We keep getting asked for a small six-axis robot arm that stands on a bench. The customers are assembly workshops and technical schools: moving small parts, dispensing glue, training people, always in dry rooms and behind guards. Plan on 300 a year. It carries 3 kg at the tool flange, gripper included. It should reach 600 mm from the waist axis to the tool face when stretched out, and get down to bench level 450 mm out with the tool pointing straight down. The waist should turn at least 150° each way. I want 150°/s or more on the three main axes and 240°/s on the three wrist axes, with no backlash you'd notice when dispensing.

If the power fails the arm mustn't sag. If the control fails at full speed with the full load, the three main axes have to be caught by the arm's own stops. After a weekend switched off it should carry on without homing. Keep it under 25 kg so two people can lift it onto the bench. Motor, encoder and gripper lines and one 4 mm air hose run inside as far as the forearm; nothing loops outside before that.

The cabinet is a separate project: single-phase 220 V, six servo drives, 1,250 W of motor rating in total. The foot goes on our standard 200 × 300 mm bench plate, sockets included, with four M10 bolts on a 125 mm square. Tools fit ISO 9409-1-31.5-4-M5. We have lathes, mills, a laser, a press brake, welding and filament and resin printers, and regular suppliers for forging, extrusions, sand, gravity and die castings, mouldings, nylon powder prints, grinding, heat treatment, plating and paint.

---

**What the brief asks of the joints**

1. **Load cases.** The worst holding case is 3 kg at full stretch. At the shoulder the payload alone asks 3 × 9.81 × 0.686 m = 20 N m. My estimated link masses bring that to about 54.5 N m, with 24.3 N m at the elbow. The worst crash is the waist at 180°/s: about 3.2 kg m² at full stretch gives ½ × 3.2 × 3.14² = 15.8 J.

2. **Link lengths.** The shoulder axis (J2) is 340 mm up and 24 mm forward of the waist. Then come 250 mm to the elbow, 275 mm to the wrist with a 20 mm offset, and 160 mm to the tool face. Stretched out, that is 24 + 250 + 276 + 160 = 710 mm. With the tool down at bench level 450 mm out, J2 leans 83° of its 110°.

**Forks: gears on the right, cables on the left**

3. **Forked joints at J2, J3 and J5.** A one-sided joint would need a hollow gear to pass the cables. A hollow unit with J2's 87 N m rating is Ø115, and the hub is Ø98. In a fork, a compact gear sits in the right cheek, and a hollow steel trunnion in the left cheek carries the other end and passes the cables. The running gaps are 1.5, 1.5 and 1.2 mm a side.

4. **Motors beside their axes, on toothed belts.** A J2 motor in line with its gear would start 60 mm from the middle and end at 60 + 119 = 179 mm. Lying across the shoulder below the axis, it stays under covers that end at 95 mm. J3's motor lies in a cross barrel of the upper arm, J4's under its axis and J5's across the forearm. J1's stands upright in the base, so the cables can rise through the waist gear. Only J6 is driven directly, inside the wrist tube.

**Torque, axis by axis**

5. **Strain wave gears, 100:1 overall,** because they run without backlash. J4 splits this into a 2:1 belt and a 50:1 gear, which halves the gear's drag at the motor.

| Axis | Holding need, N m | Motor × 100, N m | Gear rating, N m | Set rated / peak, N m |
|---|---|---|---|---|
| J1 | none, only acceleration | 127 | 87 | 52 / 107 |
| J2 | 54.5 | 127 | 87 | 87 / 204 |
| J3 | 24.3 | 64 | 28 | 28 / 57 |
| J4 | 6 | 32 | 21 | 16 / 44 |
| J5 | 6 | 32 | 10 | 10 / 36 |
| J6 | 1.5, load 50 mm off centre | 16 | 5.4 | 5.4 / 19 |

   J3's flat size 20 gear would not hold J2's load, nor J6's flat size 14 gear (5.4 N m) J5's. J2 and J5 therefore get bare high-torque cup sets, built into our own cases with crossed roller bearings of 40 × 65 × 10 and 25 × 41 × 8. The others are housed units, used as sold.

6. **Bearings and screws.** J2's output carries 204 N m on eight M6 screws on Ø30. At a friction of 0.15 each must clamp 204 / 0.015 / 0.15 / 8 = 11.3 kN, so they are class 12.9, with a dowel. Bare heads would press the cast web with 11.3 kN on 44 mm², or 255 MPa, and J5's six M4 with 208 MPa, but A356 in T6 yields at about 165 MPa. So a steel washer lies under all the heads of each joint, 3 mm thick at J2 and 1.5 mm at J5, and brings this to about 125 and 115 MPa. That is at the least clamping: from 11.3 × 165 / 125 = 14.9 kN a screw J2's web yields, so a tightening torque whose scatter stays between the two must be worked out before release. Both are let into the web, because the loom has no room for a taller cap over J2's heads. The web that is left, 4.2 and 4 mm, is sheared by less than 20 MPa at peak torque. The support bearings opposite the gears float along their journals, so the gear alone locates the link.

**Stopping, holding and remembering**

7. **Waist stop.** Buffers 24 mm long on the pin's own circle would take 24 / 54 rad = 25° from each end. The pin and the stop between them take another 9°, which leaves less than 150°. So the pin under the shoulder pushes a small steel slide, whose buffers lie outside that circle. The waist keeps ±170°.

8. **Fork stops.** A hardened pin in the cheek runs in a groove in the hub and meets polyurethane at both ends. At the end of its backward travel the upper arm is only 3° from the shoulder, so two more buffers on the shoulder's roof catch it there.

9. **Brakes and turn counters.** J2 to J5 have spring-set brakes. The encoders count turns, kept by a lithium cell under a lid on the connector box.

**Twelve lines through five joints**

10. Ten motor lines, the tool lead and the air hose make a 17 mm bundle in the waist's Ø25 sleeve. At J4 six lines, 11.5 mm across, pass a Ø15 sleeve. Acetal lines the bores of J1 to J5. The bundle is gripped on both sides of each joint, so the free length between takes the twist. J6's two lines roll in a loop beside J5 and have plugs, because they wear first.

**Making 300 a year**

- Base, shoulder, upper arm, elbow, forearm and wrist: A356, sand cast, T6, milled and painted. They are hollow, with 4 mm walls and undercut pockets that sand cores form. Die casting would need slides and tools for 300 shots a year. They part on the middle plane with 1° of draft, and hubs and fork faces have stock for milling.
- Side covers and elbow lid: moulded ABS, 2.5 mm. One arm cover and one forearm cover each fit both sides.
- Wrist belly cover, shoulder hatch, belt cover, cable duct and spools: PA12 powder prints, which need no moulds.
- Gear flanges, gear cases, hollow pulleys, wrist ring, sleeve and nose: turned 6061. Shafts, trunnions, gear outputs and tool flange: turned C45, with the bearing seats of the first three ground.
- Motor plates, lids and panels: laser-cut 5052. Washers under the J2 and J5 output screws: laser-cut C45. The motor plates slide to tension the belts.
- Bought: motors, gears, belts, the other pulleys, bearings, seals, sockets, plugs, pins and screws.

**Assembly and service**

1. Fit the J1 gear and stop slide into the base from above; then, from below, the motor, belt and plug plate. Add the connector panel and cell.
2. Screw the shoulder to the J1 output through its roof, slide in the cable duct and close the hatch.
3. Build each fork gear as a cartridge with its flange, input shaft and bearings. Put the link in its fork, slide the cartridge in from the right, and add washer (J2 and J5 only), screws, bearing, seal, stop pin and trunnion from the left. Then fit motor and belt.
4. Fit the J4 gear to the elbow before it goes into its fork; then add the J4 motor and the forearm. Draw in the cables one by one.
5. Build the wrist on the bench, fish out its lines and mount it at J5.
6. Set the zeros, run in, and fit the covers.

The cell is changed from outside. The J1 and J4 belts go round the cables, so those must be unplugged and drawn back to change one.

**Check against the brief**

- Payload 3 kg: met on holding torque. J3 has the least margin, 24.3 of 28 N m; a load centre about 125 mm ahead of the tool face uses it up.
- Reach: met, 710 mm stretched; 450 mm with the tool down is inside every joint's travel: J2 83° of 110°, J3 61° of 138°, J5 36° of 110°.
- Waist: met, ±170°.
- Speed: met on the main axes, where 150°/s asks 2,500 rpm of motors rated at 3,000 rpm; they are set to 180, 180 and 200°/s. J3's 200°/s asks 3,333 rpm, so its motor must be chosen to allow that, or J3 be set to 180°/s. The wrist axes are set to 270, 270 and 300°/s, but even 240°/s asks 4,000 rpm of motors rated at 3,000 rpm (100 W / 0.32 N m = 313 rad/s), and the set speeds ask 4,500 and 5,000 rpm. These three motors are therefore bought for up to 6,000 rpm. If they keep their rated power up there, J4 and J5 have 100 W / 471 rad/s = 0.21 N m at their set speed, and holding 6 N m takes 0.06 N m of it besides the gear's drag: to be tested. The set speeds are kept to what the motors reach; if none fits the frame, the ratios must come down.
- Backlash: to be tested at the tool.
- No sag: met at J2 to J5 if each brake holds its motor's rated torque (J2 needs 0.55 of 1.27 N m), and J1 is level. J6 has no brake, so whether an off-centre tool rolls is to be tested; if it does, that motor needs a brake too, and the wrist about 28 mm more length to hold it.
- Stops: open, and to be tested. The buffers are only calculated, and for the moving masses alone. A failed drive that still pushes at its peak adds 107 × 0.175 = 19 J to the waist's 15.8 J, 204 × 0.21 = 43 J to J2's 14.4 J and 57 × 0.105 = 6 J to J3's 5.5 J, which is too much for them. So the cabinet must cut the motors' power before the pin lands, or the buffers must grow. J2 backwards is the tightest, using about 2.8° of its 3°.
- No homing: met, a weekend of 64 h at 0.3 mA takes 0.02 of the cell's roughly 2.4 Ah. These last 8,000 h switched off, so the cell is changed yearly, or after 10 months if the robot stands unused.
- Mass under 25 kg: met on estimate, 21.1 kg by a link-by-link tally. To be weighed.
- Lines inside to the forearm: met, they first come out at the ports on top of it.
- Cabinet: met, 400 + 400 + 200 + 100 + 100 + 50 = 1,250 W.
- Bench plate: open. 160 × 245 mm with sockets fits if the bolt square sits at least 15 mm forward of the plate's middle, which the buyer must confirm; if it is centred, the connector box must become 15 mm shorter. Bolts and tool flange as given.

Other weak spots: gear sizes must be checked against the suppliers' drawings before patterns are cut. Heavy places in the castings may hold voids, so the first ones are X-rayed. J2's input bearings are estimated at 10,000 h at full speed. The pressure under the output screws of J2 and J5 is only calculated, so both joints must be torque tested before release.

design.py (build123d, millimetres) builds the pieces and their assembly, and ends with product, the parts list, where each made piece names the folder of its shop programs. Part 1 of 5:

FILE: design.py
"""Six-axis bench robot, 3 kg: cast aluminium links, AC servo motors, toothed belts and strain wave gears."""

import functools
import math
from types import SimpleNamespace as Sizes

from build123d import *


# ---------------------------------------------------------------- skeleton
# Each link is built in its own frame: x across the arm (gears and belts on +x, cables on -x), -y forward, z up.
J2_AT = (-24, 340)  # y, z of the shoulder axis
UPPER_ARM = 250  # J2 to J3
J3_AT = (0, UPPER_ARM)
ELBOW_OFFSET = 20  # J4 above J3
FOREARM = 275  # J3 to J5, along J4
LEAN, PITCH, ROLL, BEND = 23.5, 16, 35, 73
J1_RANGE, J2_RANGE, J3_RANGE, J4_RANGE, J5_RANGE, J6_RANGE = 170, 110, 120, 170, 110, 360  # each way
J3_MIDDLE = 18  # forward of straight, about in line with the fork: the elbow folds 138 forward and 102 back

# ---------------------------------------------------------------- castings
DRAFT, STOCK, WALL, RIM = 1, 2, 4, 4  # all links are parted at x = 0
SLOPE = math.tan(math.radians(DRAFT))
FACING = 1.5  # stock on the faces between a hub and its fork
FIT = 0.04  # play of a pilot in its bore
TIGHT = 0.06  # interference of an acetal sleeve
PRESSED, PRESSED_STEEL = 0.03, 0.02  # interference of a hardened pin in a casting, and in steel
LEAD = 0.5  # lead-in of a bore
BREAK = 0.4  # chamfer on the cut edges of a casting that a hand meets
SEATED, JOURNAL_OVER = 0.01, 0.005  # a bearing's M7 bore lies this much under its size; an input shaft's k5 journal this much over
COVER_WALL, BOSS = 2.5, 4.5  # moulded covers; radius of a screw's boss and its distance from the edge

FOOT, FOOT_T, FOOT_CORNER, BOLT_SPAN, BOLT_D = 160, 12, 16, 125, 11  # four M10 bolts
FOOT_DOWELS = [(-74, -50), (74, 50)]
COLUMN_R, COLUMN_H, BASE_TOP_R, BASE_H = 74, 134, 68, 153
J1_SEAT, DECK_T, WELL_D = 135, 9.5, 120
BOX_X, BOX_Y, BOX_LOW, BOX_HIGH, BOX_R, BOX_EDGE = 55, 150, 50, 128, 18, 8  # connector box
BAY_X, BAY_Y = 38, 93  # bay of the J1 motor
PANEL_W, PANEL_H, PANEL_Y, PANEL_Z, SHEET = 94, 50, 147, 91, 3  # connector panel
PANEL_SCREWS = [(x, z) for x in (-42, 42) for z in (-19, 19)]
SOCKET_X, SOCKET_FLANGE, SOCKET_HOLES, SOCKET_D = 17.5, 34, 26, 24
BOARD_W, BOARD_H, BOARD_T, BOARD_GAP = 68, 36, 1.6, 30
CELL_AT, CELL_SEAT, CELL_LID, CELL_WINDOW = (0, 106), 130, (80, 30), (61, 20)  # the backup cell hangs under a lid on top of the connector box
CELL_LID_SCREWS, HOLDER_SCREWS = [(-35.5, 0), (35.5, 0)], [(-15, 0), (15, 0)]
CELL, HOLDER = Sizes(d=14.3, length=50.3), Sizes(length=57, w=17, h=13.5, floor=3, bay=14.6)  # size AA, IEC 60086
CELL_LEAD, CELL_TIE_Y = Sizes(d=1, length=100), 124  # the holder's lead is tied to a post behind the board, too short to reach the J1 belt
LID_HALF, LID_CORNER, LID_DEPTH, LID_T = 73, 33, 3.5, 2  # floor lid
LID_SCREWS = [(x, y) for x in (-52.5, 52.5) for y in (-52.5, 52.5)]
MARK_W, MARK_L, FOOT_BLEND = 4, 6, 4.5  # zero marks; cove round the column
EARTH_AT, EARTH_Z = (-60, 0), 26  # lug of the earth screw
PORT_M, PORT_L, BOX_PORTS = 10, 6, [(40, 126), (40, 108)]  # socket and air fitting of the tool's lines, under the connector box

SHOULDER_LOW, SHOULDER_X, SHOULDER_FRONT, SHOULDER_BOW = 155, 59, -63, 110  # underside; flanks; front, and its radius in plan
SHOULDER_REAR, SHOULDER_REAR_R = 64, 76
ROOF_WALL, FACET_AT, FACET_ANGLE, FACET_L = 23, (37.4, 212.1), 52, 12  # rear wall round the J2 motor; the facet under it faces the cross barrel
CHEEK_FRONT, CHEEK_REAR, CHEEK_LOW, CHEEK_R, CHEEK_NECK, CHEEK_CORNER = -50, 22, 156.5, 54, 80, 8
CHEEK_IN, CHEEK_FLOOR, CHEEK_OUT, SHOULDER_COVER_H, SHOULDER_BEVEL = 46, 52, 79, 16, 12
J2_HUB_R, J2_HUB_X, HUB_GAP = 49, 36, 1.5
J2_SEAT, J3_SEAT = 60, 58  # gear and motor faces
HATCH_R, HATCH_LOW, HATCH_SCREWS = 32, 200, [(-20, 2), (20, 2)]  # the driver's way to the J1 output screws, under the upper arm's hub
HATCH_PLAY, HATCH_LAP, HATCH_PROUD = 1.5, 3, 1.3  # in the opening as it is cast; the hatch's rim lies over the gap
J2_MOTOR_Y = (CHEEK_FRONT + CHEEK_REAR) / 2

BARREL_AT, BARREL_R, BARREL_BORE = (40, 121), 48.5, 44.5  # cross barrel of the upper arm, which holds the J3 motor
LINK_WAIST, LINK_FLARE = 70, 13  # hollow back of the link; blend into the barrel
BARREL_FLAT = Sizes(far=42.5, angle=-35, x=40)  # lets the elbow overrun into its buffer
FORK_R, FORK_WAIST, FORK_IN, FORK_FLOOR, FORK_LEFT_FLOOR, FORK_OUT, FORK_FLARE = 52, 700, 54, 59.5, 58.5, 79, 7
ARM_COVER_H, ARM_BEVEL = 13.5, 11
J3_HUB_R, J3_HUB_X = 45, 46.5

ELBOW_R, ELBOW_RISE, ELBOW_REAR = 40, 23, 46  # body: two half rounds, this far above and below J3
CHIN_R, CHIN_RISE, CHIN_DROP, CHIN_FRONT, CHIN_REAR, CHIN_EDGE = 43, 21, 22, -75, -35, 15  # wider front part round the J4 belt
CHIN_FACET_AT, CHIN_FACET_ANGLE = (-64.4, -59.6), 245  # under the chin, for the same overrun
SNOUT_R, SNOUT_FRONT, J4_SEAT = 46, -102.5, -87
ELBOW_LID_H, ELBOW_LID_BEVEL = 15.5, 10
BELT_WINDOW = Sizes(x=17, front=-59, rear=-45, cover=40, screws=33)  # on top of the elbow, over the J4 belt; its cover and screws in degrees to each side
JACK_Y, JACK_L = -41, 12  # the screw under that cover which tightens the belt

WRIST_R, WRIST_X, J5_GAP = 44.5, 36.5, 1.2
FORE_REAR, FORE_HALF, FORE_CORNER, FORE_WAIST, FORE_GAP_Y = 146, 40, 8, 450, 59
FORE_FLOOR, FORE_OUT, FORE_COVER_H, FORE_BEVEL = 42.5, 57, 12, 15
NECK_R, J5_SEAT, J5_MOTOR_SEAT, PLUG_D = 44, 44, 39, 48
FORE_PORTS, FORE_PORT_Z = [(8, 131), (-8, 131)], 38.5  # the tool's lines end on top of the forearm
TUBE_D, TUBE_END, RING_END, SLEEVE_END, NOSE_D, NOSE_END, NOSE_GAP = 68, 82, 93.5, 127, 58, 157, 0.8  # along J6 from J5
RING_PILOT, RING_PCD, J6_MOTOR_FACE, J6_GEAR_FACE = 64, 59, 89, 100
SLEEVE_GAP = 0.5  # the gear sleeve stays this far off the bright ring, so that it always clamps the gear
TOOL_D, TOOL_T, TOOL_FACE, TOOL_PCD, TOOL_PILOT = 40, 9, 160, 31.5, 20  # ISO 9409-1-31.5-4-M5, holes
BELLY_W, BELLY_LOW, BELLY_FROM, BELLY_TO, BELLY_SCREWS = 50, 37.5, 50, 118, (56, 77)
GUIDE_D, GUIDE_ANGLE = 4.5, 30  # two channels in the belly cover lead a gripper's hose and lead along the wrist

# ---------------------------------------------------------------- drives
RATIO = 100  # of every axis, belt included
# The hollow units are used as sold: nothing but their flange, output and input holes. `floor` is the link's, under the output screws; `plate` lies from the seat to the motor's face
HOLLOW_25 = Sizes(size=25, series="light high-torque", ratio=100, od=115, flange=9, pcd=102, m=4, body=90, depth=27.5, out=21, length=55.5, bore=29, shaft=35,
                  out_d=76, out_pcd=57, out_n=12, out_m=4, in_d=42, in_pcd=35.5, collar=41, floor=7, plate=45.5, rated=87, grams=(1090, 350, 200))
HOLLOW_17 = Sizes(size=17, series="high-torque", ratio=50, od=84, flange=7, pcd=74, m=3, body=64, depth=28.5, out=20, length=56.5, bore=19, shaft=24,
                  out_d=54, out_pcd=40, out_n=12, out_m=3, in_d=32, in_pcd=25.5, collar=28, floor=8, plate=48.5, rated=21, grams=(680, 200, 120))
OUT_STEP, OUT_PILOT, NECK_LAP = 1, 0.7, 3  # their output stands over the case, and their shaft over that; the recess that centres a link on it; the forearm's neck reaches past it
J1_POSTS, J1_POST_L = (45, 135, 195, 345), 30  # the J1 motor plate hangs from the deck, between the gear's screws
J4_LUGS, LUG_H = [(18.5, -66), (18.5, 25.6), (-25, 14), (-26, -22)], 8  # the J4 motor plate lies on four lugs of the elbow; from the J4 axis
LARGE_SHAFT = Sizes(gear=11, gear_key=4, journal=15, bearing=28, width=7, pulley=14, pulley_key=5, key=10, collar=18, seal=4, end_m=4, low=-16, shoulder=-4.3, first=1, end=30)
SMALL_SHAFT = Sizes(gear=6, gear_key=0, journal=10, bearing=19, width=5, pulley=8, pulley_key=3, key=8, collar=12, seal=3, end_m=3, low=-17.5, shoulder=-8.3, first=-4, end=18)
BEARING_RIB, SHAFT_FLAT = 2, 0.5
# J2 and J5 need the torque of long cups, whose housed units are wider than the hubs. So each is a bare component set (circular spline, cup, wave generator),
# built into a case and onto an output of the maker's own, with a crossed roller bearing between them. The first line has the set's sizes
CUP_25 = Sizes(size=25, bare=True, spline_d=85, spline=10, pcd=75, n=12, m=4, teeth=63.5, cup=31.8, boss=40, boss_t=5.3, bore=20, out_pcd=30, out_n=8, out_m=6, hub=25.1, cam=15,
               od=85, lip=0, case_d=81, rebate=68, out_d=40, roller=65, roller_w=10, rib=59, neck=3, ring_pcd=73, ring_n=8, washer=4, length=46.5, pin=Sizes(d=4, length=12, r=8),
               centre=0, web=7.2, out_washer=3, land=24, trough=20, shaft=LARGE_SHAFT, flange_d=100, flange_t=7, flange_pcd=93, flange_n=12, flange_m=4, flange_pin=Sizes(d=4, length=12),
               sink=-LARGE_SHAFT.shoulder, rated=87, grams=(210, 84, 126), roller_grams=(67, 93))
LONG_14 = Sizes(size=14, bare=True, spline_d=50, spline=6, pcd=44, n=6, m=3, teeth=35.56, cup=24.5, boss=23, boss_t=3, bore=11, out_pcd=17, out_n=6, out_m=4, hub=14.6, cam=9.7,
                od=55, lip=2.7, case_d=54.6, rebate=39, out_d=25, roller=41, roller_w=8, rib=36, neck=2.8, ring_pcd=46, ring_n=6, washer=1.5, length=37, pin=Sizes(d=2.5, length=8, r=10),
                centre=0, web=5.5, out_washer=1.5, land=15.5, trough=16, shaft=SMALL_SHAFT, flange_d=68, flange_t=4, flange_pcd=62, flange_n=6, flange_m=3, flange_pin=Sizes(d=3, length=8),
                sink=-SMALL_SHAFT.shoulder, rated=10, grams=(45, 18, 27), roller_grams=(21, 29))
REBATE, RING_T, RING_NIP = 0.8, 3, 0.2  # room of the O-rings on both faces of a circular spline; the ring that clamps the roller bearing stays this far off the case
# J3 and J6 have housed flat units. Nothing is pressed into them: J3's output is clocked by a diamond pin, whose shank is pressed into the elbow and whose head slips into the unit
DIAMOND_PIN = Sizes(d=4, length=10, r=17, shank=3, land=1, play=0.03)
CUP_20 = Sizes(size=20, bare=False, od=70, length=30, spline=8, cup=18, pcd=62, n=12, m=3, register=55, out_d=48, out_pcd=34, out_n=8, out_m=5, pin=DIAMOND_PIN,
               centre=14, web=5.5, out_washer=0, land=26.5, trough=10, shaft=LARGE_SHAFT, flange_d=84, flange_t=7, flange_pcd=77, flange_n=6, flange_m=4, flange_pin=Sizes(d=4, length=12), sink=2,
               rated=28, grams=(390, 180, 80))
CUP_14 = Sizes(size=14, bare=False, od=55, length=25, spline=6, cup=16, pcd=49, n=6, m=3, register=40, out_d=34, out_pcd=23, out_n=8, out_m=3, pin=None,
               centre=11, shaft=Sizes(gear=8, gear_key=3, end_m=3), rated=5.4, grams=(240, 75, 35))
OUT_PROUD, REGISTER_H, REGISTER_DEPTH, CAM_FACE, CAM_BORE, CAM_WEB = 2, 1.5, 2.3, 2.6, 14, 1.5  # common to the flat units
TROUGH = 3  # a hub is milled this deep round the land of its gear's output, where it passes the gear's screw heads or bearing ring
GUARD = Sizes(d=44, wall=1.5, h=7.7, seat=3.5)  # cap over the J2 output screws, on which the loom lies
J2_FLAT, J2_FLAT_ANGLE = 44, 205  # the J2 gear flange clears a cover boss
LARGE_PIVOT = Sizes(flange_d=76, flange_t=4, pcd=68, m=4, thread=9.5, pilot=59, drop=18, seal=50, journal=45, outer=58, shoulder=54, bore=38, bush=35, slits=6, sunk=0)
SMALL_PIVOT = Sizes(flange_d=54, flange_t=3, pcd=46, m=3, thread=6.5, pilot=38, drop=12, seal=30, journal=25, outer=37, shoulder=33.5, bore=20, bush=17, slits=4, sunk=1)
SEAL_W, PIVOT_BEARING_W, FLOAT, SLIDE = 4, 7, 0.5, 0.015  # the gear alone locates a link: the support bearing floats on a g6 journal
PIVOT_DEPTH = SEAL_W + FLOAT + PIVOT_BEARING_W
# Stops of the forks: a hardened pull dowel in the cheek runs in a groove of radius r in the hub. `overrun` degrees past the range it meets a buffer, `pad` wide and `buffer` long
# in front of the pin, which gives a third of that length before it fills the groove. With 3 kg at full reach and speed, J2 brings 14.4 J and takes 8 mm or 12 degrees, J3 5.5 J and 6 degrees.
# Opposite the pin, at the radius `zero`, a gauge pin goes through cheek and hub when the axis stands in the middle of its range
J2_STOP = Sizes(d=12, length=28, m=6, r=39, groove=13, depth=10.5, pad=10.5, buffer=26, overrun=0.5, zero=43, swing=J2_RANGE, angle=150, middle=150)
J3_STOP = Sizes(d=10, length=28, m=6, r=37, groove=11, depth=10.5, pad=9.5, buffer=13, overrun=0.3, zero=41, swing=J3_RANGE, angle=150, middle=240 - J3_MIDDLE)
J5_STOP = Sizes(d=6, length=18, m=4, r=25, groove=8, depth=6.5, pad=7.6, buffer=3.5, overrun=0.5, zero=31, swing=J5_RANGE, angle=90, middle=90)
BUFFER_CUP, BUFFER_PLAY, ZERO_PIN = 2, 0.5, 4
# Backward, the upper arm has only 3 degrees before it meets the shoulder: there its cross barrel lands on two buffers on the facet, which give 5 mm
REAR_BUFFER = Sizes(d=16, h=12, x=44, m=4, stud=8, rib=13)
# Stop of J1: a hardened pin under the shoulder's front meets the nose of a slide behind the column, 1 degree past either end of the range, and drives it into a buffer.
# 15.8 J take 10 mm of the slide's 11, or 10 degrees. Only the controller limits J4 and J6
J1_STOP = Sizes(d=10, length=28, r=54, angle=-90, low=148.6)
J1_SLIDE = Sizes(length=24, front=64, rear=78, floor=142, t=12, nose=7, tip=50, stroke=11, buffer=24, play=0.2)
STOP_BOSS_X, STOP_BOSS_Y = 42, 85
TOOL_PIN, TOOL_PIN_OUT = Sizes(d=5, length=10), 3
BARB, BARB_L, SLIT_W, SLIT_L = 0.35, 2.5, 3, 14.5  # of the bushes
SLEEVE_RIM, SLEEVE_CORD, SLEEVE_OVER, SQUEEZE, TONGUE = 2, 2.5, 8, 0.2, 10  # of the cable sleeves, which end 5 mm past the heads of their pulleys' screws
MOTOR_SEAL = 1.4  # the chamfer that holds the O-ring on the J6 motor's pilot
FRAME_60 = Sizes(side=60, flange=7, pilot=50, pilot_h=3, pcd=70, m=5, holes=(45, 135, 225, 315), relief=11, shaft=14, reach=30, key=5, cap=22, plug=14, plug_w=10, plate=6)
FRAME_40 = Sizes(side=40, flange=5, pilot=30, pilot_h=2.5, pcd=46, m=4, holes=(45, 225), relief=8, shaft=8, reach=25, key=3, cap=18, plug=9, plug_w=6, plate=5)
J1_MOTOR_L, J2_MOTOR_L, J3_MOTOR_L, WRIST_MOTOR_L, J6_MOTOR_L, BRAKE_L = 85, 119, 103, 95, 55, 28
# HTD grooves, ISO 13050: `root` and `crest` are the radii at a groove's bottom and at its two edges
HTD_5M = Sizes(pitch=5, teeth=24, width=9, land=0.57, back=1.17, tooth=3, depth=2.16, root=1.6, crest=0.48, flange=42, boss=17.5, frame=FRAME_60, set_m=4, set_l=6, set_way=1)
WAIST_5M = Sizes(**vars(HTD_5M) | dict(teeth=32, flange=56))
HTD_3M = Sizes(pitch=3, teeth=40, width=6, land=0.38, back=0.8, tooth=1.7, depth=1.28, root=0.9, crest=0.3, flange=42, boss=12.5, frame=FRAME_40, set_m=3, set_l=6, set_way=1)
PINION_3M = Sizes(**vars(HTD_3M) | dict(teeth=20, flange=24, set_l=3, set_way=-1))
FLANK = 10  # degrees by which a groove opens to each side
J1_BELT, J2_BELT, J3_BELT, J4_BELT, J5_BELT = 270, 360, 390, 189, 318  # pitch lengths; J4's stage is 2 : 1, which halves its gear's drag at the motor; the others are 1 : 1
J1_PULLEY, J4_PULLEY = Sizes(hub=5, web=8, teeth=5.5, belt=-0.5), Sizes(hub=3, web=8, teeth=4, belt=-0.5)  # from the input shaft's end
J4_MOTOR_X, SLOT_PLAY, J1_PLATE_HOLE = -6, 1.2, 53
J2_SLOTS = [(u, v) for u in (-8, 8) for v in (-39, 39)]
J3_SLOTS = [(u, v) for u in (-36.5, 36.5) for v in (-9, 9)]
J5_SLOTS = [(u, v) for u in (-12, 12) for v in (-27, 27)]
J3_PLATE_R, J3_PLATE_FLAT = 43, 35
POWER_D, CABLE_D, LEAD_D, EARTH_D, CORE_D, CABLE_BEND = 5, 4, 3.5, 2.5, 1.5, 3.1  # the bend radius is in diameters
LOOM_X = -80  # the loom's plane in the left cheeks
DUCT = Sizes(w=26, h=18.5, wall=1.5, low=167.3, end=-54, ear=-23, ear_t=3, tongue=12)  # leads the loom over the J1 output screws and through the left cheek
# The loom with 12, 10, 8 and 6 lines: its diameter where it is gripped, about 1 mm under that of the loose bundle; the lines round its outside, from an angle on; those in its middle
BUNDLES = {12: (17, -100, ["J2 power", "J3 power", "J3 encoder", "tool air", "J4 power", "J4 encoder", "J5 power", "tool lead", "J2 encoder"], ["J6 power", "J6 encoder", "J5 encoder"]),
           10: (15, -80, ["J3 power", "J3 encoder", "tool air", "J4 power", "J4 encoder", "J5 power", "J5 encoder", "tool lead"], ["J6 power", "J6 encoder"]),
           8: (13, -70, ["J6 power", "tool air", "J4 power", "J4 encoder", "J5 power", "J5 encoder", "tool lead"], ["J6 encoder"]),
           6: (11.5, -60, ["J6 power", "tool air", "J5 power", "J5 encoder", "tool lead"], ["J6 encoder"])}
BASE_CLIP_D, CLIP_D, WRIST_CLIP_D = 11, BUNDLES[10][0], 7  # each about 1 mm under its lines, which it squeezes
CLIP_W, CLIP_T, CLIP_GRIP, TIE_W, TIE_T = 12, 1.4, 3, 3.6, 1.1
BASE_CLIP_AT, WRIST_CLIP_X, WRIST_CLIP_AT, PLUG_TIE_Y = (44, 12), -47, (39, -19), 63
TIE_POST_AT, TIE_POST_L, ELBOW_SPOOL = (0, 24), 50, Sizes(m=4, core=8, rim=11, length=12.2)  # on the J4 motor plate
WRIST_POST_L, WRIST_SPOOL, POST_STUD = 40, Sizes(m=3, core=5.4, rim=7.5, length=8.2), 6  # on the J5 output, through the trunnion
SPOOL_RIM, SPOOL_GROOVE = 1.5, 4.2
WRIST_LOOP = Sizes(x=-61, r=29.5, rear=79, low=-10, high=24)  # the J6 lines roll in this loop under the left forearm cover as J5 turns
WRIST_LINE_R, WRIST_LINE_ANGLE, WRIST_LINE_SPREAD = (WRIST_SPOOL.rim + CABLE_D) / 2, -31, 21
PLUG_POSTS, PLUG_POST_L = [(-44, -32), (44, -32)], 40  # the plug plate hangs under the J1 motor plate
MOTOR_PLUG, WRIST_PLUG, ENCODER_PLUG = Sizes(w=9.6, h=14, above=10, below=15), Sizes(w=7.5, h=8, length=24), Sizes(w=5.5, h=8, length=18)
MOTOR_PLUGS, CODINGS = [(13 * (k - 2.5), -42) for k in range(6)], "ABCDEF"
EARTH_BAR = Sizes(y=-55.5, length=62, w=6, h=9, ways=[6 * (k - 3.5) for k in range(8)], screws=(-27, 27))
LUG_T, LOCK_T = 0.8, 0.5  # earth terminal and its toothed washer
SOCKET_T, SOCKET_REAR, PLUG_PITCH, PLUG_ROW, PLUG_H, CELL_PLUG_X = 2.5, 6, 17, 13.7, 8, -25

THREAD_PITCH = {3: 0.5, 4: 0.7, 5: 0.8, 6: 1.0, PORT_M: 1.0}
CLEARANCE = {3: 3.4, 4: 4.5, 5: 5.5, 6: 6.6}
SLOT_W = {3: 3.6, 4: 4.5}
HEAD_D = {3: 5.5, 4: 7, 5: 8.5, 6: 10}
SUNK_D = {3: 6.72, 4: 8.96}
HEX_KEY = {3: 2.5, 4: 3, 5: 4, 6: 5}
KEYSEAT = {3: 1.8, 4: 2.5, 5: 3}  # DIN 6885, depth in the shaft
END_WASHERS = {3: (3.2, 9, 0.8), 4: (4.3, 15, 3)}  # under the end screws of the bare wave generators
DRILL_POINT = math.tan(math.radians(20)) / 2
LOW, HIGH = (Align.CENTER, Align.CENTER, Align.MIN), (Align.CENTER, Align.CENTER, Align.MAX)


# ---------------------------------------------------------------- places
def polar(radius, angle, centre=(0, 0)):
    return centre[0] + radius * math.cos(math.radians(angle)), centre[1] + radius * math.sin(math.radians(angle))


def ring(pcd, count, start=0, centre=(0, 0)):
    return [polar(pcd / 2, start + 360 * k / count, centre) for k in range(count)]


def along(centre, angle, u, v):
    """The point v along the direction `angle` from the centre, and u to its right."""
    return polar(u, angle - 90, polar(v, angle, centre))


def side(x, at=(0, 0), angle=0, out=None):
    """A place on a side face: its z points out along x, its x lies at `angle` in the y-z plane."""
    return Plane((x, *at), x_dir=(0, *polar(1, angle)), z_dir=(out or math.copysign(1, x), 0, 0)).location


def level(z, at=(0, 0), out=1):
    return Plane((*at, z), x_dir=(1, 0, 0), z_dir=(0, 0, out)).location


def end(y, at=(0, 0), out=-1):
    return Plane((at[0], y, at[1]), x_dir=(1, 0, 0), z_dir=(0, out, 0)).location


def up(place, z):
    return place * Pos(0, 0, z)


def spots(place, points, lift=0):
    return [place * Pos(u, v, lift) for u, v in points]


def pitch_radius(belt):
    return belt.teeth * belt.pitch / math.tau


def span(belt, length, driver=None):
    """Distance between the gear's pulley and the motor's, which is the same unless it is named."""
    big, small = pitch_radius(belt), pitch_radius(driver or belt)
    free = length - math.pi * (big + small)
    return (free + math.sqrt(free ** 2 - 8 * (big - small) ** 2)) / 4


def output_screws(gear):
    """Half a step to each side of +x, where a cup gear's output has its dowel."""
    return ring(gear.out_pcd, gear.out_n, 180 / gear.out_n)


def flange_screws(gear):
    """A gear flange has its dowel on -x, and J2's its flat on +x."""
    return [(u, v) for u, v in ring(gear.flange_pcd, gear.flange_n, 30) if abs(v) > 1]


def pin_at(stop):
    return polar(stop.r, stop.angle)


def stand_off(stop):
    """Degrees from the end of a stop's groove to its pin, when that touches the buffer."""
    return math.degrees((stop.d / 2 + stop.buffer) / stop.r)


def pad_angle(stop):
    return math.degrees((stop.buffer + BUFFER_CUP) / stop.r)


def reach(d):
    """From the middle of a clip for the diameter d to its screw."""
    return d / 2 + 8


def groove_end(stop):
    return stop.swing + stop.overrun + stand_off(stop)


FLIP = Rot(180, 0, 0)
J1_OUT = J1_SEAT + HOLLOW_25.out
J4_OUT = FOREARM + J4_SEAT - HOLLOW_17.out  # in the forearm's frame
J1_MOTOR_Y, J5_MOTOR_Y = span(WAIST_5M, J1_BELT), span(HTD_3M, J5_BELT)
J2_BELT_ANGLE = -math.degrees(math.acos((J2_MOTOR_Y - J2_AT[0]) / span(HTD_5M, J2_BELT)))
J2_MOTOR_AT = polar(span(HTD_5M, J2_BELT), J2_BELT_ANGLE, J2_AT)
FORK_ANGLE = math.degrees(math.atan2(J3_AT[1] - BARREL_AT[1], J3_AT[0] - BARREL_AT[0]))
J3_MOTOR_AT = polar(-span(HTD_5M, J3_BELT), FORK_ANGLE, J3_AT)
J4_BELT_ANGLE = -math.degrees(math.acos(J4_MOTOR_X / span(HTD_3M, J4_BELT, PINION_3M)))
J4_MOTOR_AT = polar(span(HTD_3M, J4_BELT, PINION_3M), J4_BELT_ANGLE)  # from the J4 axis
J2_PIVOT_X, J3_PIVOT_X, J5_PIVOT_X = -J2_HUB_X - LARGE_PIVOT.drop, -J3_HUB_X - LARGE_PIVOT.drop, -WRIST_X - SMALL_PIVOT.drop
J2_GEAR, J3_GEAR, J5_GEAR = side(J2_SEAT, J2_AT, J2_FLAT_ANGLE), side(J3_SEAT, J3_AT), side(J5_SEAT)
J2_PIVOT, J3_PIVOT, J5_PIVOT = side(J2_PIVOT_X, J2_AT, J2_STOP.angle), side(J3_PIVOT_X, J3_AT, J3_STOP.angle), side(J5_PIVOT_X, angle=J5_STOP.angle)
J2_PLATE, J3_PLATE, J5_PLATE = side(J2_SEAT, J2_MOTOR_AT), side(J3_SEAT, J3_MOTOR_AT, FORK_ANGLE - 90), side(J5_MOTOR_SEAT, (J5_MOTOR_Y, 0), -90)
PANEL = end(PANEL_Y, (0, PANEL_Z), 1)
BOARD_HOLES = [(x * (SOCKET_X + SOCKET_HOLES / 2), z * SOCKET_HOLES / 2) for x in (-1, 1) for z in (-1, 1)]
INNER_SOCKET_HOLES = [(x * (SOCKET_X - SOCKET_HOLES / 2), z * SOCKET_HOLES / 2) for x in (-1, 1) for z in (-1, 1)]
BOX_PORT_SEATS, FORE_PORT_SEATS = [level(BOX_LOW + FACING, at, -1) for at in BOX_PORTS], [level(FORE_PORT_Z, at) for at in FORE_PORTS]
TOOL_PIN_AT, *TOOL_SCREWS = ring(TOOL_PCD, 4)  # the nose's pin takes the back of the tool's pin hole
RING_SCREWS = ring(RING_PCD, 4, -15)
LOOM_TURN = polar(-33.5, FORK_ANGLE - 45, BARREL_AT)  # the loom passes a corner of the J3 motor
LOOM_ANGLE = math.degrees(math.atan2(J3_AT[1] - LOOM_TURN[1], J3_AT[0] - LOOM_TURN[0]))
LOOM_Z = DUCT.low + DUCT.wall + DUCT.h / 2
RISE_ANGLE = math.degrees(math.atan2(J2_AT[1] - LOOM_Z, J2_AT[0]))
SHOULDER_CLIP = side(LOOM_X + CLIP_D / 2 + CLIP_T, polar(-62, RISE_ANGLE, J2_AT), RISE_ANGLE - 90)
ARM_CLIP = side(LOOM_X + CLIP_D / 2 + CLIP_T, polar(-68, LOOM_ANGLE, J3_AT), LOOM_ANGLE - 90)
WRIST_CLIP, PLUG_TIE, PLUGS_W = side(WRIST_CLIP_X, WRIST_CLIP_AT, 90), side(WRIST_CLIP_X, (PLUG_TIE_Y, WRIST_CLIP_AT[1]), 90), WRIST_PLUG.w + ENCODER_PLUG.w
SHOULDER_BOSS, ARM_BOSS = (clip * Pos(reach(CLIP_D), 0) for clip in (SHOULDER_CLIP, ARM_CLIP))
WRIST_BOSSES = [WRIST_CLIP * Pos(reach(WRIST_CLIP_D), 0), PLUG_TIE * Pos(reach(PLUGS_W), 0)]
BASE_CLIP_SCREW = BASE_CLIP_AT[0] - reach(BASE_CLIP_D), BASE_CLIP_AT[1]
DUCT_SEAT = side(DUCT.end + DUCT.ear_t, (0, LOOM_Z))
J1_POST_SEATS = [polar(HOLLOW_25.pcd / 2, angle) for angle in J1_POSTS]
J4_PLATE_Y = J4_SEAT + HOLLOW_17.plate - FRAME_40.plate  # the face that lies on the lugs
J4_LUG_SEATS = [end(J4_PLATE_Y, (u, v + ELBOW_OFFSET), 1) for u, v in J4_LUGS]
J4_PLATE_TOP = J4_LUGS[1][1] + 5
BELT_COVER_SEATS = [Location((0, (BELT_WINDOW.front + BELT_WINDOW.rear) / 2, CHIN_RISE), (0, way * BELT_WINDOW.screws, 0)) * Pos(0, 0, CHIN_R) for way in (-1, 1)]
CELL_LID_SEAT = level(CELL_SEAT, CELL_AT)
FACET_TOP = (ROOF_WALL, FACET_AT[1] + (FACET_AT[0] - ROOF_WALL) / math.tan(math.radians(FACET_ANGLE)))
SHOULDER_ROOF = [(-78, 153, 5), (78, 153, 5), (78, 194, 5), (*along(FACET_AT, FACET_ANGLE, FACET_L, 0), -5), (*FACET_TOP, -8), (ROOF_WALL, 244, 8), (-21, 290, 13), (-78, 231, 5)]  # y, z, radius
REAR_BUFFER_SEATS, HATCH_SEATS = ([Location((x, *along(FACET_AT, FACET_ANGLE, u, (CHEEK_IN - abs(x)) * SLOPE)), (FACET_ANGLE - 90, math.copysign(DRAFT, x), 0)) for x, u in points]
                                  for points in ([(way * REAR_BUFFER.x, 0) for way in (-1, 1)], HATCH_SCREWS))

SHOULDER_COVER_SCREWS = [polar(CHEEK_R - BOSS, J2_FLAT_ANGLE, J2_AT), (CHEEK_FRONT + BOSS, 266), (CHEEK_REAR - BOSS, 266), (J2_MOTOR_Y, CHEEK_LOW + BOSS)]
ARM_COVER_SCREWS = [*(along(J3_AT, FORK_ANGLE, u * (FORK_R - BOSS), 0) for u in (-1, 1)), *(along(BARREL_AT, FORK_ANGLE, u * 42.5, 58) for u in (-1, 1)),
                    polar(FORK_R - BOSS, FORK_ANGLE, J3_AT), polar(BOSS - BARREL_R, FORK_ANGLE, BARREL_AT)]
FORE_COVER_SCREWS = [(BOSS - WRIST_R, 0), (58, -33), (58, 33), (FORE_REAR - BOSS, 0)]
ELBOW_LID_SCREWS = [polar(ELBOW_R - BOSS, v * (90 + u * 23), (0, v * ELBOW_RISE)) for u in (-1, 1) for v in (-1, 1)]


# ---------------------------------------------------------------- outlines
def outline(circles, inset=0.0):
    """The face that a string wraps anticlockwise round the circles (u, v, radius); a negative radius is a hollow."""
    rounds = [(Vector(u, v), r - inset) for u, v, r in circles]
    if len(rounds) == 1:
        return Face(Wire.make_circle(rounds[0][1], Plane(rounds[0][0])))
    runs, edges = [], []
    for (a, ra), (b, rb) in zip(rounds, rounds[1:] + rounds[:1]):
        turn = math.atan2((b - a).Y, (b - a).X) - math.acos(max(-1, min(1, round((ra - rb) / (b - a).length, 9))))
        normal = Vector(math.cos(turn), math.sin(turn))
        runs.append((turn, a + normal * ra, b + normal * rb))
    for (centre, r), (t0, _, first), (t1, last, onward) in zip(rounds, runs[-1:] + runs[:-1], runs):
        mid = t0 + ((t1 - t0) % math.tau if r > 0 else -((t0 - t1) % math.tau)) / 2
        edges.append(Edge.make_three_point_arc(first, centre + Vector(math.cos(mid), math.sin(mid)) * r, last))
        if (onward - last).length > 0.01:
            edges.append(Edge.make_line(last, onward))
    return Face(Wire(edges))


def corners(points):
    """The circles that round the corners (u, v, radius) of an anticlockwise polygon."""
    circles = []
    for a, b, c in zip(points[-1:] + points[:-1], points, points[1:] + points[:1]):
        p, q = (Vector(b[0] - a[0], b[1] - a[1]).normalized(), Vector(c[0] - b[0], c[1] - b[1]).normalized())
        centre = Vector(b[0], b[1]) + Vector(-p.Y - q.Y, p.X + q.X) * (b[2] / (1 + p.dot(q)))
        circles.append((centre.X, centre.Y, b[2]))
    return circles


def oblong(u0, u1, v0, v1, r):
    return corners([(u0, v0, r), (u1, v0, r), (u1, v1, r), (u0, v1, r)])


def centred(width, height, r):
    return oblong(-width / 2, width / 2, -height / 2, height / 2, r)


def behind(at, angle, inset=0):
    """All that lies behind the line through `at` which faces toward `angle`."""
    return corners([(*along(at, angle, u, v - inset), 1) for u, v in ((250, 0), (-250, 0), (-250, -250), (250, -250))])


def waist(a, b, radius):
    """The hollow arc that touches the circles a and b, on the right of the way from a to b."""
    far, ra, rb = math.dist(a[:2], b[:2]), a[2] + radius, b[2] + radius
    v = (ra * ra - rb * rb + far * far) / (2 * far)
    return (*along(a[:2], math.degrees(math.atan2(b[1] - a[1], b[0] - a[0])), math.sqrt(ra * ra - v * v), v), -radius)


def flatted(radius, flat, angle, r=6):
    """A circle with a flat, `flat` from its centre toward `angle`."""
    half = math.sqrt((radius - r) ** 2 - (flat - r) ** 2)
    return [(*along((0, 0), angle, half, flat - r), r), (*along((0, 0), angle, -half, flat - r), r), (0, 0, radius)]


def arc_band(radius, width, half):
    """A strip round the origin, `half` degrees to each side of +x, with rounded corners."""
    r = width / 3
    outer, inner = radius + width / 2 - r, radius - width / 2 + r
    a, b = (half - math.degrees(math.asin(r / far)) for far in (outer, inner))
    return [(*polar(outer, -a), r), (0, 0, outer + r), (*polar(outer, a), r), (*polar(inner, b), r), (0, 0, r - inner), (*polar(inner, -b), r)]


def tip_radius(belt):
    return pitch_radius(belt) - belt.land


def toothed(belt):
    """A pulley's section, with a groove on +x."""
    r = tip_radius(belt)
    edge = math.degrees(math.asin((belt.root + belt.crest) / math.cos(math.radians(FLANK)) / (r - belt.crest)))
    return [circle for a in (360 * k / belt.teeth for k in range(belt.teeth))
            for circle in ((*polar(r - belt.crest, a - edge), belt.crest), (*polar(r - belt.depth + belt.root, a), -belt.root), (*polar(r - belt.crest, a + edge), belt.crest), (0, 0, r))]


def pivot_pad(pivot, stop, grown=0.0):
    """The seat of a trunnion's flange, with lobes for the stop pin and the gauge pin."""
    flange = (0, 0, pivot.flange_d / 2 + grown)
    return [(stop.r, 0, stop.d / 2 + 3 + grown), flange, (-stop.zero, 0, ZERO_PIN / 2 + 2.5 + grown), flange]


def cheek(inset=0):
    front, rear, low, r = CHEEK_FRONT + inset, CHEEK_REAR - inset, CHEEK_LOW + inset, max(CHEEK_CORNER - inset, 5)
    head, neck = CHEEK_R - inset, CHEEK_NECK + inset
    necks = [(y, J2_AT[1] - math.sqrt((head + neck) ** 2 - (y - J2_AT[0]) ** 2), -neck) for y in (rear + neck, front - neck)]
    return [(front + r, low + r, r), (rear - r, low + r, r), necks[0], (*J2_AT, head), necks[1]]


def link(inset=0):
    hub, barrel = (0, 0, J2_HUB_R - inset), (*BARREL_AT, BARREL_R - 0.3 - inset)
    return [hub, waist(hub, barrel, LINK_WAIST + inset), barrel]


def fork(inset=0):
    barrel, head = (*BARREL_AT, BARREL_R - inset), (*J3_AT, FORK_R - inset)
    return [barrel, waist(barrel, head, FORK_WAIST + inset), head, waist(head, barrel, FORK_WAIST + inset)]


def fore(inset=0):
    r = max(FORE_CORNER - inset, 4)
    head, low, high = (0, 0, WRIST_R - inset), *((FORE_REAR - inset - r, v * (FORE_HALF - inset - r), r) for v in (-1, 1))
    return [head, waist(head, low, FORE_WAIST + inset), low, high, waist(high, head, FORE_WAIST + inset)]


def capsule(inset=0):
    return [(0, -ELBOW_RISE, ELBOW_R - inset), (0, ELBOW_RISE, ELBOW_R - inset)]


def lid_outline(play=0):
    a, b, u, v = LID_HALF + play, LID_HALF - LID_CORNER + play / 2, BAY_X - 3.5 + play, BAY_Y - 4 + play
    right = [(b, -a, 6), (a, -b, 6), (a, b, 6), (u, a + b - u - 3, -4), (u, v, 4.5)]
    return corners(right + [(-x, y, r) for x, y, r in reversed(right)])


def j2_plate_outline(play=0):
    u, v = FRAME_60.side / 2 + play / 3, 46 + play
    return corners([(-u + 11, -v, 6), (u - 11, -v, 6), (u, -v + 15, 6), (u, v - 15, 6), (u - 11, v, 6), (-u + 11, v, 6), (-u, v - 15, 6), (-u, -v + 15, 6)])


def j5_plate_outline(play=0):
    return oblong(-21 - play / 3, 21 + play / 3, -33 - play, 33 + play, 5.5)


# ---------------------------------------------------------------- cast shapes
def slab(circles, x0, x1, true_at=None):
    """The y-z outline from x0 out to x1, with draft; it has its true size at x1, or at true_at."""
    grown = ((x1 if true_at is None else true_at) - x0) * SLOPE
    return Solid.extrude_taper(Plane.YZ.offset(x0) * outline(circles, -grown), (x1 - x0, 0, 0), DRAFT)


def hollow(circles, x0, x1):
    """A pocket with its floor at x0 and its mouth, of the true size, at x1."""
    return Solid.extrude_taper(Plane.YZ.offset(x1) * outline(circles), (x0 - x1, 0, 0), DRAFT)


def prism(circles, place, length):
    return Solid.extrude(place * outline(circles), Plane(place).z_dir * length)


def rod(at, radius, x0, x1):
    return Solid.make_cylinder(radius, x1 - x0, Plane(side(x0, at, out=1)))


def spun(profile, place=Location()):
    """The solid of the closed profile (radius, z) about the place's z axis."""
    return place * Solid.revolve(Face(Wire.make_polygon([(r, 0, z) for r, z in profile])), 360, Axis.Z)


def flare(radius, x0, x1, far):
    """All that lies on the far side of a wall at x0, which blends into the cross barrel at x1."""
    blend = Edge.make_tangent_arc((x0, radius + abs(x1 - x0)), (0, -1), (x1, radius))
    rest = Wire.make_polygon([(x1, radius), (x1, 0), (far, 0), (far, 260), (x0, 260), (x0, radius + abs(x1 - x0))], close=False)
    return Pos(0, *BARREL_AT) * Solid.revolve(Face(Wire([blend, *rest.edges()])), 360, Axis.X)


def left(shape):
    return shape.mirror(Plane.YZ)


def both(half):
    return half + left(half)


def tray(shape_of, floor, rim, screws):
    """The pocket behind a side cover, with the bosses of the cover's screws."""
    return hollow(shape_of(RIM), floor, rim + STOCK) - [slab([(*at, BOSS - 0.3)], floor - 1, rim + STOCK + 1) for at in screws]


def cheek_pads(place, pivot, stop, bosses):
    """What stands on the floor of a left cheek: the trunnion's seat and the bosses of the loom's clips."""
    return [prism(pivot_pad(pivot, stop), place * Pos(0, 0, STOCK - 0.5), -pivot.drop), *(prism([(0, 0, 6)], boss * Pos(0, 0, STOCK - 0.5), -30) for boss in bosses)]

def hub_rooms(gear, pivot, stop, seat, x, radius=None):
    """A hub's room round the gear, and the ways through its web and its bearing wall; then the metal that stands in the link's own room."""
    out = gear_output(gear, seat)
    boss, floor, radius = gear.land + FACING, out - TROUGH + FACING, radius or gear.land + gear.trough - FACING
    centre = [(0, out - 12), (gear.centre / 2, out - 12)] if gear.centre else []
    room = spun([*centre, (gear.centre / 2, out + 3), (boss, out + 3), (boss, floor), (radius - 1, floor), (radius, floor + 1), (radius, x + FACING), (0, x + FACING)], side(0, out=1))
    wall = -x + PIVOT_DEPTH + 2.5
    metal = [rod((0, 0), radius + FACING + WALL - 0.2, out - gear.web - FACING, x + 1), rod((0, 0), pivot.outer / 2 + WALL + 0.5, -x - 1, wall),
             rod((0, 0), max(stop.r + stop.groove / 2, stop.zero + ZERO_PIN / 2) + 2.3, -x - 1, stop.depth + 3.5 - x)]
    return [room, rod((0, 0), pivot.shoulder / 2 - STOCK, -x - FACING, wall + 1)], metal


def gear_output(gear, seat):
    return seat - gear.sink - gear.length


# ---------------------------------------------------------------- machined features
FEATURES = []  # what the last piece built asks of lathe and mill, in order


def feature(kind, name, **sizes):
    FEATURES.append(Sizes(kind=kind, name=name, **sizes))


def cut(tool, places):
    add([place * tool for place in places], mode=Mode.SUBTRACT)


def turned(profile):
    """Revolves the profile (diameter, z) about z. It runs up the outside and down the inside; outer corners are broken 0.3, or by a third number."""
    points = []
    for a, b, c in zip(profile[-1:] + profile[:-1], profile, profile[1:] + profile[:1]):
        before, here, after = (Vector(p[0] / 2, p[1]) for p in (a, b, c))
        into, onward, edge = (here - before).normalized(), (after - here).normalized(), b[2] if len(b) > 2 else 0.3
        points += [here - into * edge, here + onward * edge] if b[0] and edge and into.cross(onward).Z > 0.9 else [here]
    points = [(p.X, p.Y) for p in points]
    feature("turn", "profile", points=points)
    with BuildSketch(Plane.XZ) as section:
        Polygon(*points, align=None)
    revolve(section.sketch, axis=Axis.Z)


def recessed(d, outside, z0, z1):
    """A stretch of a turned piece that is grooved down from `outside` to d; its wall at z0 slopes at 45 degrees."""
    feature("recess", "recess", d=d, outside=outside, ends=(z0, z1))
    rise = (outside - d) / 2 + 0.1
    cut(spun([(d / 2, z0), (d / 2 + rise, z0 - rise), (d / 2 + rise, z1), (d / 2, z1)]), [Location()])


def faced(name, place, radius=400):
    feature("face", name, places=[place], radius=radius)
    cut(Solid.make_cylinder(radius, 2 * STOCK + 2), [place])


def bored(name, places, d, depth, over=0.0, fit=False, in_line=False):
    """A round pocket from `over` above the place; a fit is H7, with a lead-in. One `in_line` is finished through the seat opposite."""
    feature("bore", name, places=places, d=d, depth=depth, over=over, fit=fit, in_line=in_line)
    lead = min(LEAD, depth / 2.5)
    mouth = [(d / 2, -lead), (d / 2 + lead, 0)] if fit else [(d / 2, over)]
    cut(spun([(0, -depth), (d / 2, -depth), *mouth, (0, mouth[-1][1])]), places)


def pocketed(name, place, circles, depth, over=0.0, corner=None):
    feature("pocket", name, places=[place], face=outline(circles), depth=depth, over=over, corner=corner or min(r for *_, r in circles if r > 0))
    cut(prism(circles, Pos(0, 0, -depth), depth + over), [place])


def slotted(name, places, start, stop, width, depth, over=0.0):
    """The path of one cutter from start to stop: straight, or once round the place's centre if they are the same."""
    feature("slot", name, places=places, start=start, stop=stop, width=width, depth=depth, over=over)
    if start == stop:
        inner, outer = (math.hypot(*start) + way * width / 2 for way in (-1, 1))
        tool = spun([(inner, -depth), (outer, -depth), (outer, over), (inner, over)])
    else:
        tool = prism([(*start, width / 2), (*stop, width / 2)], Pos(0, 0, -depth), depth + over)
    cut(tool, places)


def drilled(name, places, d, depth, over=0.0, blind=False, reamed=False, sunk=0):
    """A drilled or reamed hole; `sunk` is the diameter of a 90 degree countersink."""
    feature("hole", name, places=places, d=d, depth=depth, over=over, blind=blind, reamed=reamed, sunk=sunk)
    core = round(d, 1) - 0.2 if reamed else d
    tip = [(0, -depth - reamed - core * DRILL_POINT), (core / 2, -depth - reamed), *[(core / 2, -depth)] * reamed] if blind else [(0, -depth)]
    mouth = [(d / 2, (d - sunk) / 2), (sunk / 2, 0)] if sunk else [(d / 2, over)]
    cut(spun([*tip, (d / 2, -depth), *mouth, (0, mouth[-1][1])]), places)


def tapped(name, places, m, depth, blind=True):
    core, drill = m - THREAD_PITCH[m], depth + 2 * THREAD_PITCH[m]
    feature("thread", name, places=places, m=m, pitch=THREAD_PITCH[m], depth=depth, drill=drill, blind=blind)
    tip = [(0, -drill - core * DRILL_POINT), (core / 2, -drill), (core / 2, -depth)] if blind else [(0, -depth)]
    cut(spun([*tip, (m / 2, -depth), (m / 2, 0), (0, 0)]), places)


def back_faced(name, place, d, hole):
    """A face that is cut through a hole from behind it."""
    feature("back face", name, places=[place], d=d, hole=hole, width=2 * STOCK)
    cut(Solid.make_cylinder(d / 2, 2 * STOCK), [place])


def broken(name, places, circles, mouth=False, from_behind=False, up_to=None):
    """Chamfers the rim of the face at each place, or the mouth of a pocket in it. One `from_behind` is cut with the face down; `up_to` ends it along the place's x."""
    feature("back edge" if from_behind else "edge", name, places=places, circles=circles, mouth=mouth, up_to=up_to)
    if mouth:
        tool = Solid.extrude_taper(Pos(0, 0, 3 * BREAK) * outline(circles, -4 * BREAK), (0, 0, -5 * BREAK), 45)
    else:
        tool = Solid.extrude(outline(circles, -2 * BREAK), (0, 0, -4 * BREAK)) - Solid.extrude_taper(Pos(0, 0, -5 * BREAK) * outline(circles, -4 * BREAK), (0, 0, 6 * BREAK), 45)
    cut(tool.split(Plane.YZ.offset(up_to), Keep.BOTTOM) if up_to else tool, places)


def zero_mark(place, radius, angle):
    """A notch 1 mm deep in the rim of a round face; its fellow lies across the joint when the axis is at zero"""
    slotted("zero mark", [place], polar(radius + MARK_W / 2 - 1, angle), polar(radius + MARK_W, angle), MARK_W, MARK_L)


def ports(places):
    bored("port faces", places, 15, 0, over=STOCK + 1)
    tapped("ports", places, PORT_M, PORT_L + 0.5, blind=False)


def gear_seat(place, gear, wall, room, over=STOCK + 0.5):
    pocketed("gear flange face", place, room, 0, over=over, corner=6)
    bored("gear seat", [place], gear.od, wall + 0.5, fit=True)
    tapped("gear flange screws", spots(place, flange_screws(gear)), gear.flange_m, min(wall, 10.5), blind=wall > 12)
    drilled("gear flange dowel", [place * Pos(-gear.flange_pcd / 2, 0)], gear.flange_pin.d - PRESSED, gear.flange_pin.length / 2, blind=True, reamed=True)


def pivot_seat(place, pivot, stop):
    """The trunnion's flange also keeps the stop pin in its hole; with the trunnion off, the pin is drawn by its thread."""
    pocketed("trunnion face", place, pivot_pad(pivot, stop, 0.7), 0, over=STOCK)
    bored("trunnion seat", [place], pivot.pilot, pivot.drop + 0.5, fit=True, in_line=True)
    tapped("trunnion screws", spots(place, ring(pivot.pcd, 6, 30)), pivot.m, pivot.thread)
    drilled("stop pin", [place * Pos(stop.r, 0)], stop.d - PRESSED, pivot.drop, reamed=True)
    drilled("gauge pin", [place * Pos(-stop.zero, 0)], ZERO_PIN, pivot.drop, reamed=True)


def fork_faces(at, x, radius, gear, pivot):
    """The faces beside the hub, each cut through its own bore."""
    for way, hole in ((1, gear.od), (-1, pivot.pilot - 1)):
        back_faced("fork face", side(way * (x + HUB_GAP), at, out=-way), 2 * radius + 2, hole)


def clip_seats(bosses, depth=9):
    bored("clip boss", bosses, 14, 0, over=STOCK)
    tapped("clip screw", bosses, 4, depth)


def motor_seat(place, frame, room, slots, m, wall, over):
    pocketed("motor plate face", place, room, 0, over=over, corner=5.5)
    half = frame.side / 2
    pocketed("motor window", place, oblong(-half - 0.5, half + 0.5, -half - 2, half + 2, 4.2), wall)
    tapped("motor plate screws", spots(place, slots), m, 9.5 if wall > 11 else wall, blind=wall > 11)


def cover_seats(rim, screws):
    for way in (1, -1):
        faced("cover face", side(way * rim))
        tapped("cover screws", [side(way * rim, at) for at in screws], 3, 7)


def hub_seats(gear, pivot, stop, seat, x, radius):
    """A link's hub: the gear's output screws to its web on +x; the support bearing and the stop groove are on -x."""
    face, middle = gear_output(gear, seat), (gear.land + gear.trough / 2, 0)
    out, far = side(face, out=1), side(-x, angle=stop.middle)
    bored("hub face", [side(x)], 2 * radius + 5, 0, over=FACING)
    bored("output boss", [out * Pos(0, 0, REGISTER_H)], 2 * gear.land + 4, 0, over=STOCK)
    slotted("trough round the gear", [side(x)], middle, middle, gear.trough, x - face + TROUGH)
    bored("output pilot", [out * Pos(0, 0, REGISTER_H)], gear.out_d, REGISTER_H, fit=True)
    drilled("output screws", spots(out, output_screws(gear)), CLEARANCE[gear.out_m], gear.web + FACING)
    drilled("output dowel", [out * Pos(gear.pin.r, 0)], gear.pin.d if gear.bare else gear.pin.shank - PRESSED, gear.web + FACING, reamed=True)
    bored("hub face", [far], 2 * radius + 5, 0, over=FACING)
    bored("bearing shoulder", [far], pivot.shoulder, PIVOT_DEPTH + 3)
    bored("bearing seat", [far], pivot.outer - SEATED, PIVOT_DEPTH, fit=True)
    if gear is CUP_25:
        bored("guard seat", [side(face - gear.web - GUARD.seat, out=-1)], GUARD.d, GUARD.seat, over=0.5)
    bored("screw head face", [side(face - gear.web, out=-1)], gear.out_pcd + HEAD_D[gear.out_m] + 1, gear.out_washer, over=STOCK)
    pocketed("stop groove", far, arc_band(stop.r, stop.groove, groove_end(stop)), stop.depth, over=1)
    drilled("gauge pin", [far * Pos(-stop.zero, 0)], ZERO_PIN, 5, blind=True, reamed=True)


def output_seat(place, unit, lap):
    """The face of a link that is screwed to a hollow unit's output; the place is that output's face, and the link reaches `lap` past it."""
    bored("gear room", [place * Pos(0, 0, OUT_PILOT)], unit.body + 3, 0, over=lap - OUT_PILOT)
    bored("output pilot", [place * Pos(0, 0, OUT_PILOT)], unit.out_d, OUT_PILOT, fit=True)
    bored("cable sleeve seat", [place], unit.collar, unit.floor + STOCK, fit=True)
    bored("cable sleeve shoulder", [place], unit.collar + 4, SLEEVE_CORD * (1 - SQUEEZE) + SLEEVE_RIM)
    drilled("output screws", spots(place, output_screws(unit)), CLEARANCE[unit.out_m], unit.floor + STOCK)
    back_faced("screw head face", place * Pos(0, 0, -unit.floor) * FLIP, unit.out_pcd + HEAD_D[unit.out_m] + 1, unit.collar)


# ---------------------------------------------------------------- links
@functools.cache
def base_skin():
    half, cut_at = FOOT / 2, FOOT - FOOT_CORNER
    foot = slab(oblong(-half, half, -STOCK, FOOT_T, 1.5), 0, half, half / 2) & prism(corners([(0, -cut_at, 1), (cut_at, 0, 1), (0, cut_at, 1), (-cut_at, 0, 1)]), Pos(0, 0, -9), 30)
    box = slab(oblong(20, BOX_Y, BOX_LOW, BOX_HIGH, BOX_R), 0, BOX_X)
    box = box.fillet(BOX_EDGE, box.faces().sort_by(Axis.X)[-1].edges())
    bay = slab(oblong(20, BAY_Y, -STOCK, BOX_LOW + 8, 1.5), 0, BAY_X, half / 2)
    taper = (COLUMN_R - BASE_TOP_R) / (BASE_H - COLUMN_H)
    column = spun([(0, 5), (COLUMN_R, 5), (COLUMN_R, COLUMN_H), (BASE_TOP_R - 4 * taper, BASE_H + 4), (0, BASE_H + 4)])
    r, low = COLUMN_R - 0.1, FOOT_T - half / 2 * SLOPE - 0.1
    cove = Face(Wire([Edge.make_tangent_arc((r + FOOT_BLEND, 0, low), (-1, 0, 0), (r, 0, low + FOOT_BLEND)), *Wire.make_polygon([(r, 0, low + FOOT_BLEND), (r - 2, 0, low - 2), (r + FOOT_BLEND, 0, low)], close=False).edges()]))
    column += Solid.revolve(cove, 360, Axis.Z)
    stop_boss = slab(oblong(40, STOP_BOSS_Y, BOX_HIGH - 3, BASE_H + STOCK - 0.2, 2), 0, STOP_BOSS_X)
    cell_pad = slab(oblong(CELL_AT[1] - CELL_LID[1] / 2, CELL_AT[1] + CELL_LID[1] / 2, BOX_HIGH - 3, CELL_SEAT + 1.2, 1), 0, CELL_LID[0] / 2)
    return both(foot + box + bay + stop_boss + cell_pad) + (column & both(slab(oblong(-half, half, 0, BASE_H + STOCK - 0.5, 2), 0, half)))


@functools.cache
def base_rooms():
    inner, deck, bore, well = COLUMN_R - WALL, J1_SEAT - DECK_T - STOCK, HOLLOW_25.body / 2 - STOCK, WELL_D / 2 - STOCK + 0.5
    column = spun([(0, -4), (inner, -4), (inner, deck + 4.5), (inner - 2, deck + 6.5), (well, deck + 6.5), (well - 3, deck), (bore, deck), (bore, J1_SEAT + STOCK),
                   (well, J1_SEAT + STOCK), (well, BASE_H + 4), (0, BASE_H + 4)])
    lug = prism([(*EARTH_AT, 7.5), (-COLUMN_R, EARTH_AT[1], 7.5)], Pos(0, 0, EARTH_Z - STOCK + 0.5), 13)
    box = slab(oblong(25, PANEL_Y - 7, BOX_LOW + WALL, BOX_HIGH - WALL, 8), 0, BOX_X - WALL)
    box = box.fillet(4, box.faces().sort_by(Axis.X)[-1].edges())
    (x, rear), (_, front) = BOX_PORTS
    pad = prism(oblong(x - 8, BOX_X + 8, front - 8, rear + 8, 8), Pos(0, 0, BOX_LOW), PORT_L + FACING)
    bay = prism(oblong(WALL + 1 - BAY_X, BAY_X - WALL - 1, 25, BAY_Y - WALL - 1, 3), Pos(0, 0, -4), BOX_LOW + 14)
    window = prism(oblong(-36, 36, -22, 22, 4), PANEL * Pos(0, 0, -10), 16)
    return (column - lug) + (both(box) - pad) + bay + window


def foot_rim():
    """The outline of the base's underside, with its draft."""
    half, short = FOOT / 2, FOOT / 2 - FOOT_CORNER
    crown, corner = half / 2 * SLOPE, half - (short - half / 2) * SLOPE
    clip = half + short - corner
    right = [(clip, -corner, 1), (half, -short, 1), (half, short, 1), (clip, corner, 1), (BAY_X, half, -2), (BAY_X, BAY_Y, 1)]
    return corners([(0, -half - crown, 20), *right, (0, BAY_Y + crown, 20), *((-x, y, r) for x, y, r in reversed(right))])


def top_rim():
    """The outline of the base's top face: the column and the boss of the J1 stop."""
    x, r = STOP_BOSS_X, 2
    right = [(x + r, math.sqrt((BASE_TOP_R + r) ** 2 - (x + r) ** 2), -r), (x - 1, STOP_BOSS_Y - 1, 1)]
    return [(0, 0, BASE_TOP_R), *right, (0, STOP_BOSS_Y + x * SLOPE - 20, 20), *((-u, v, radius) for u, v, radius in reversed(right))]
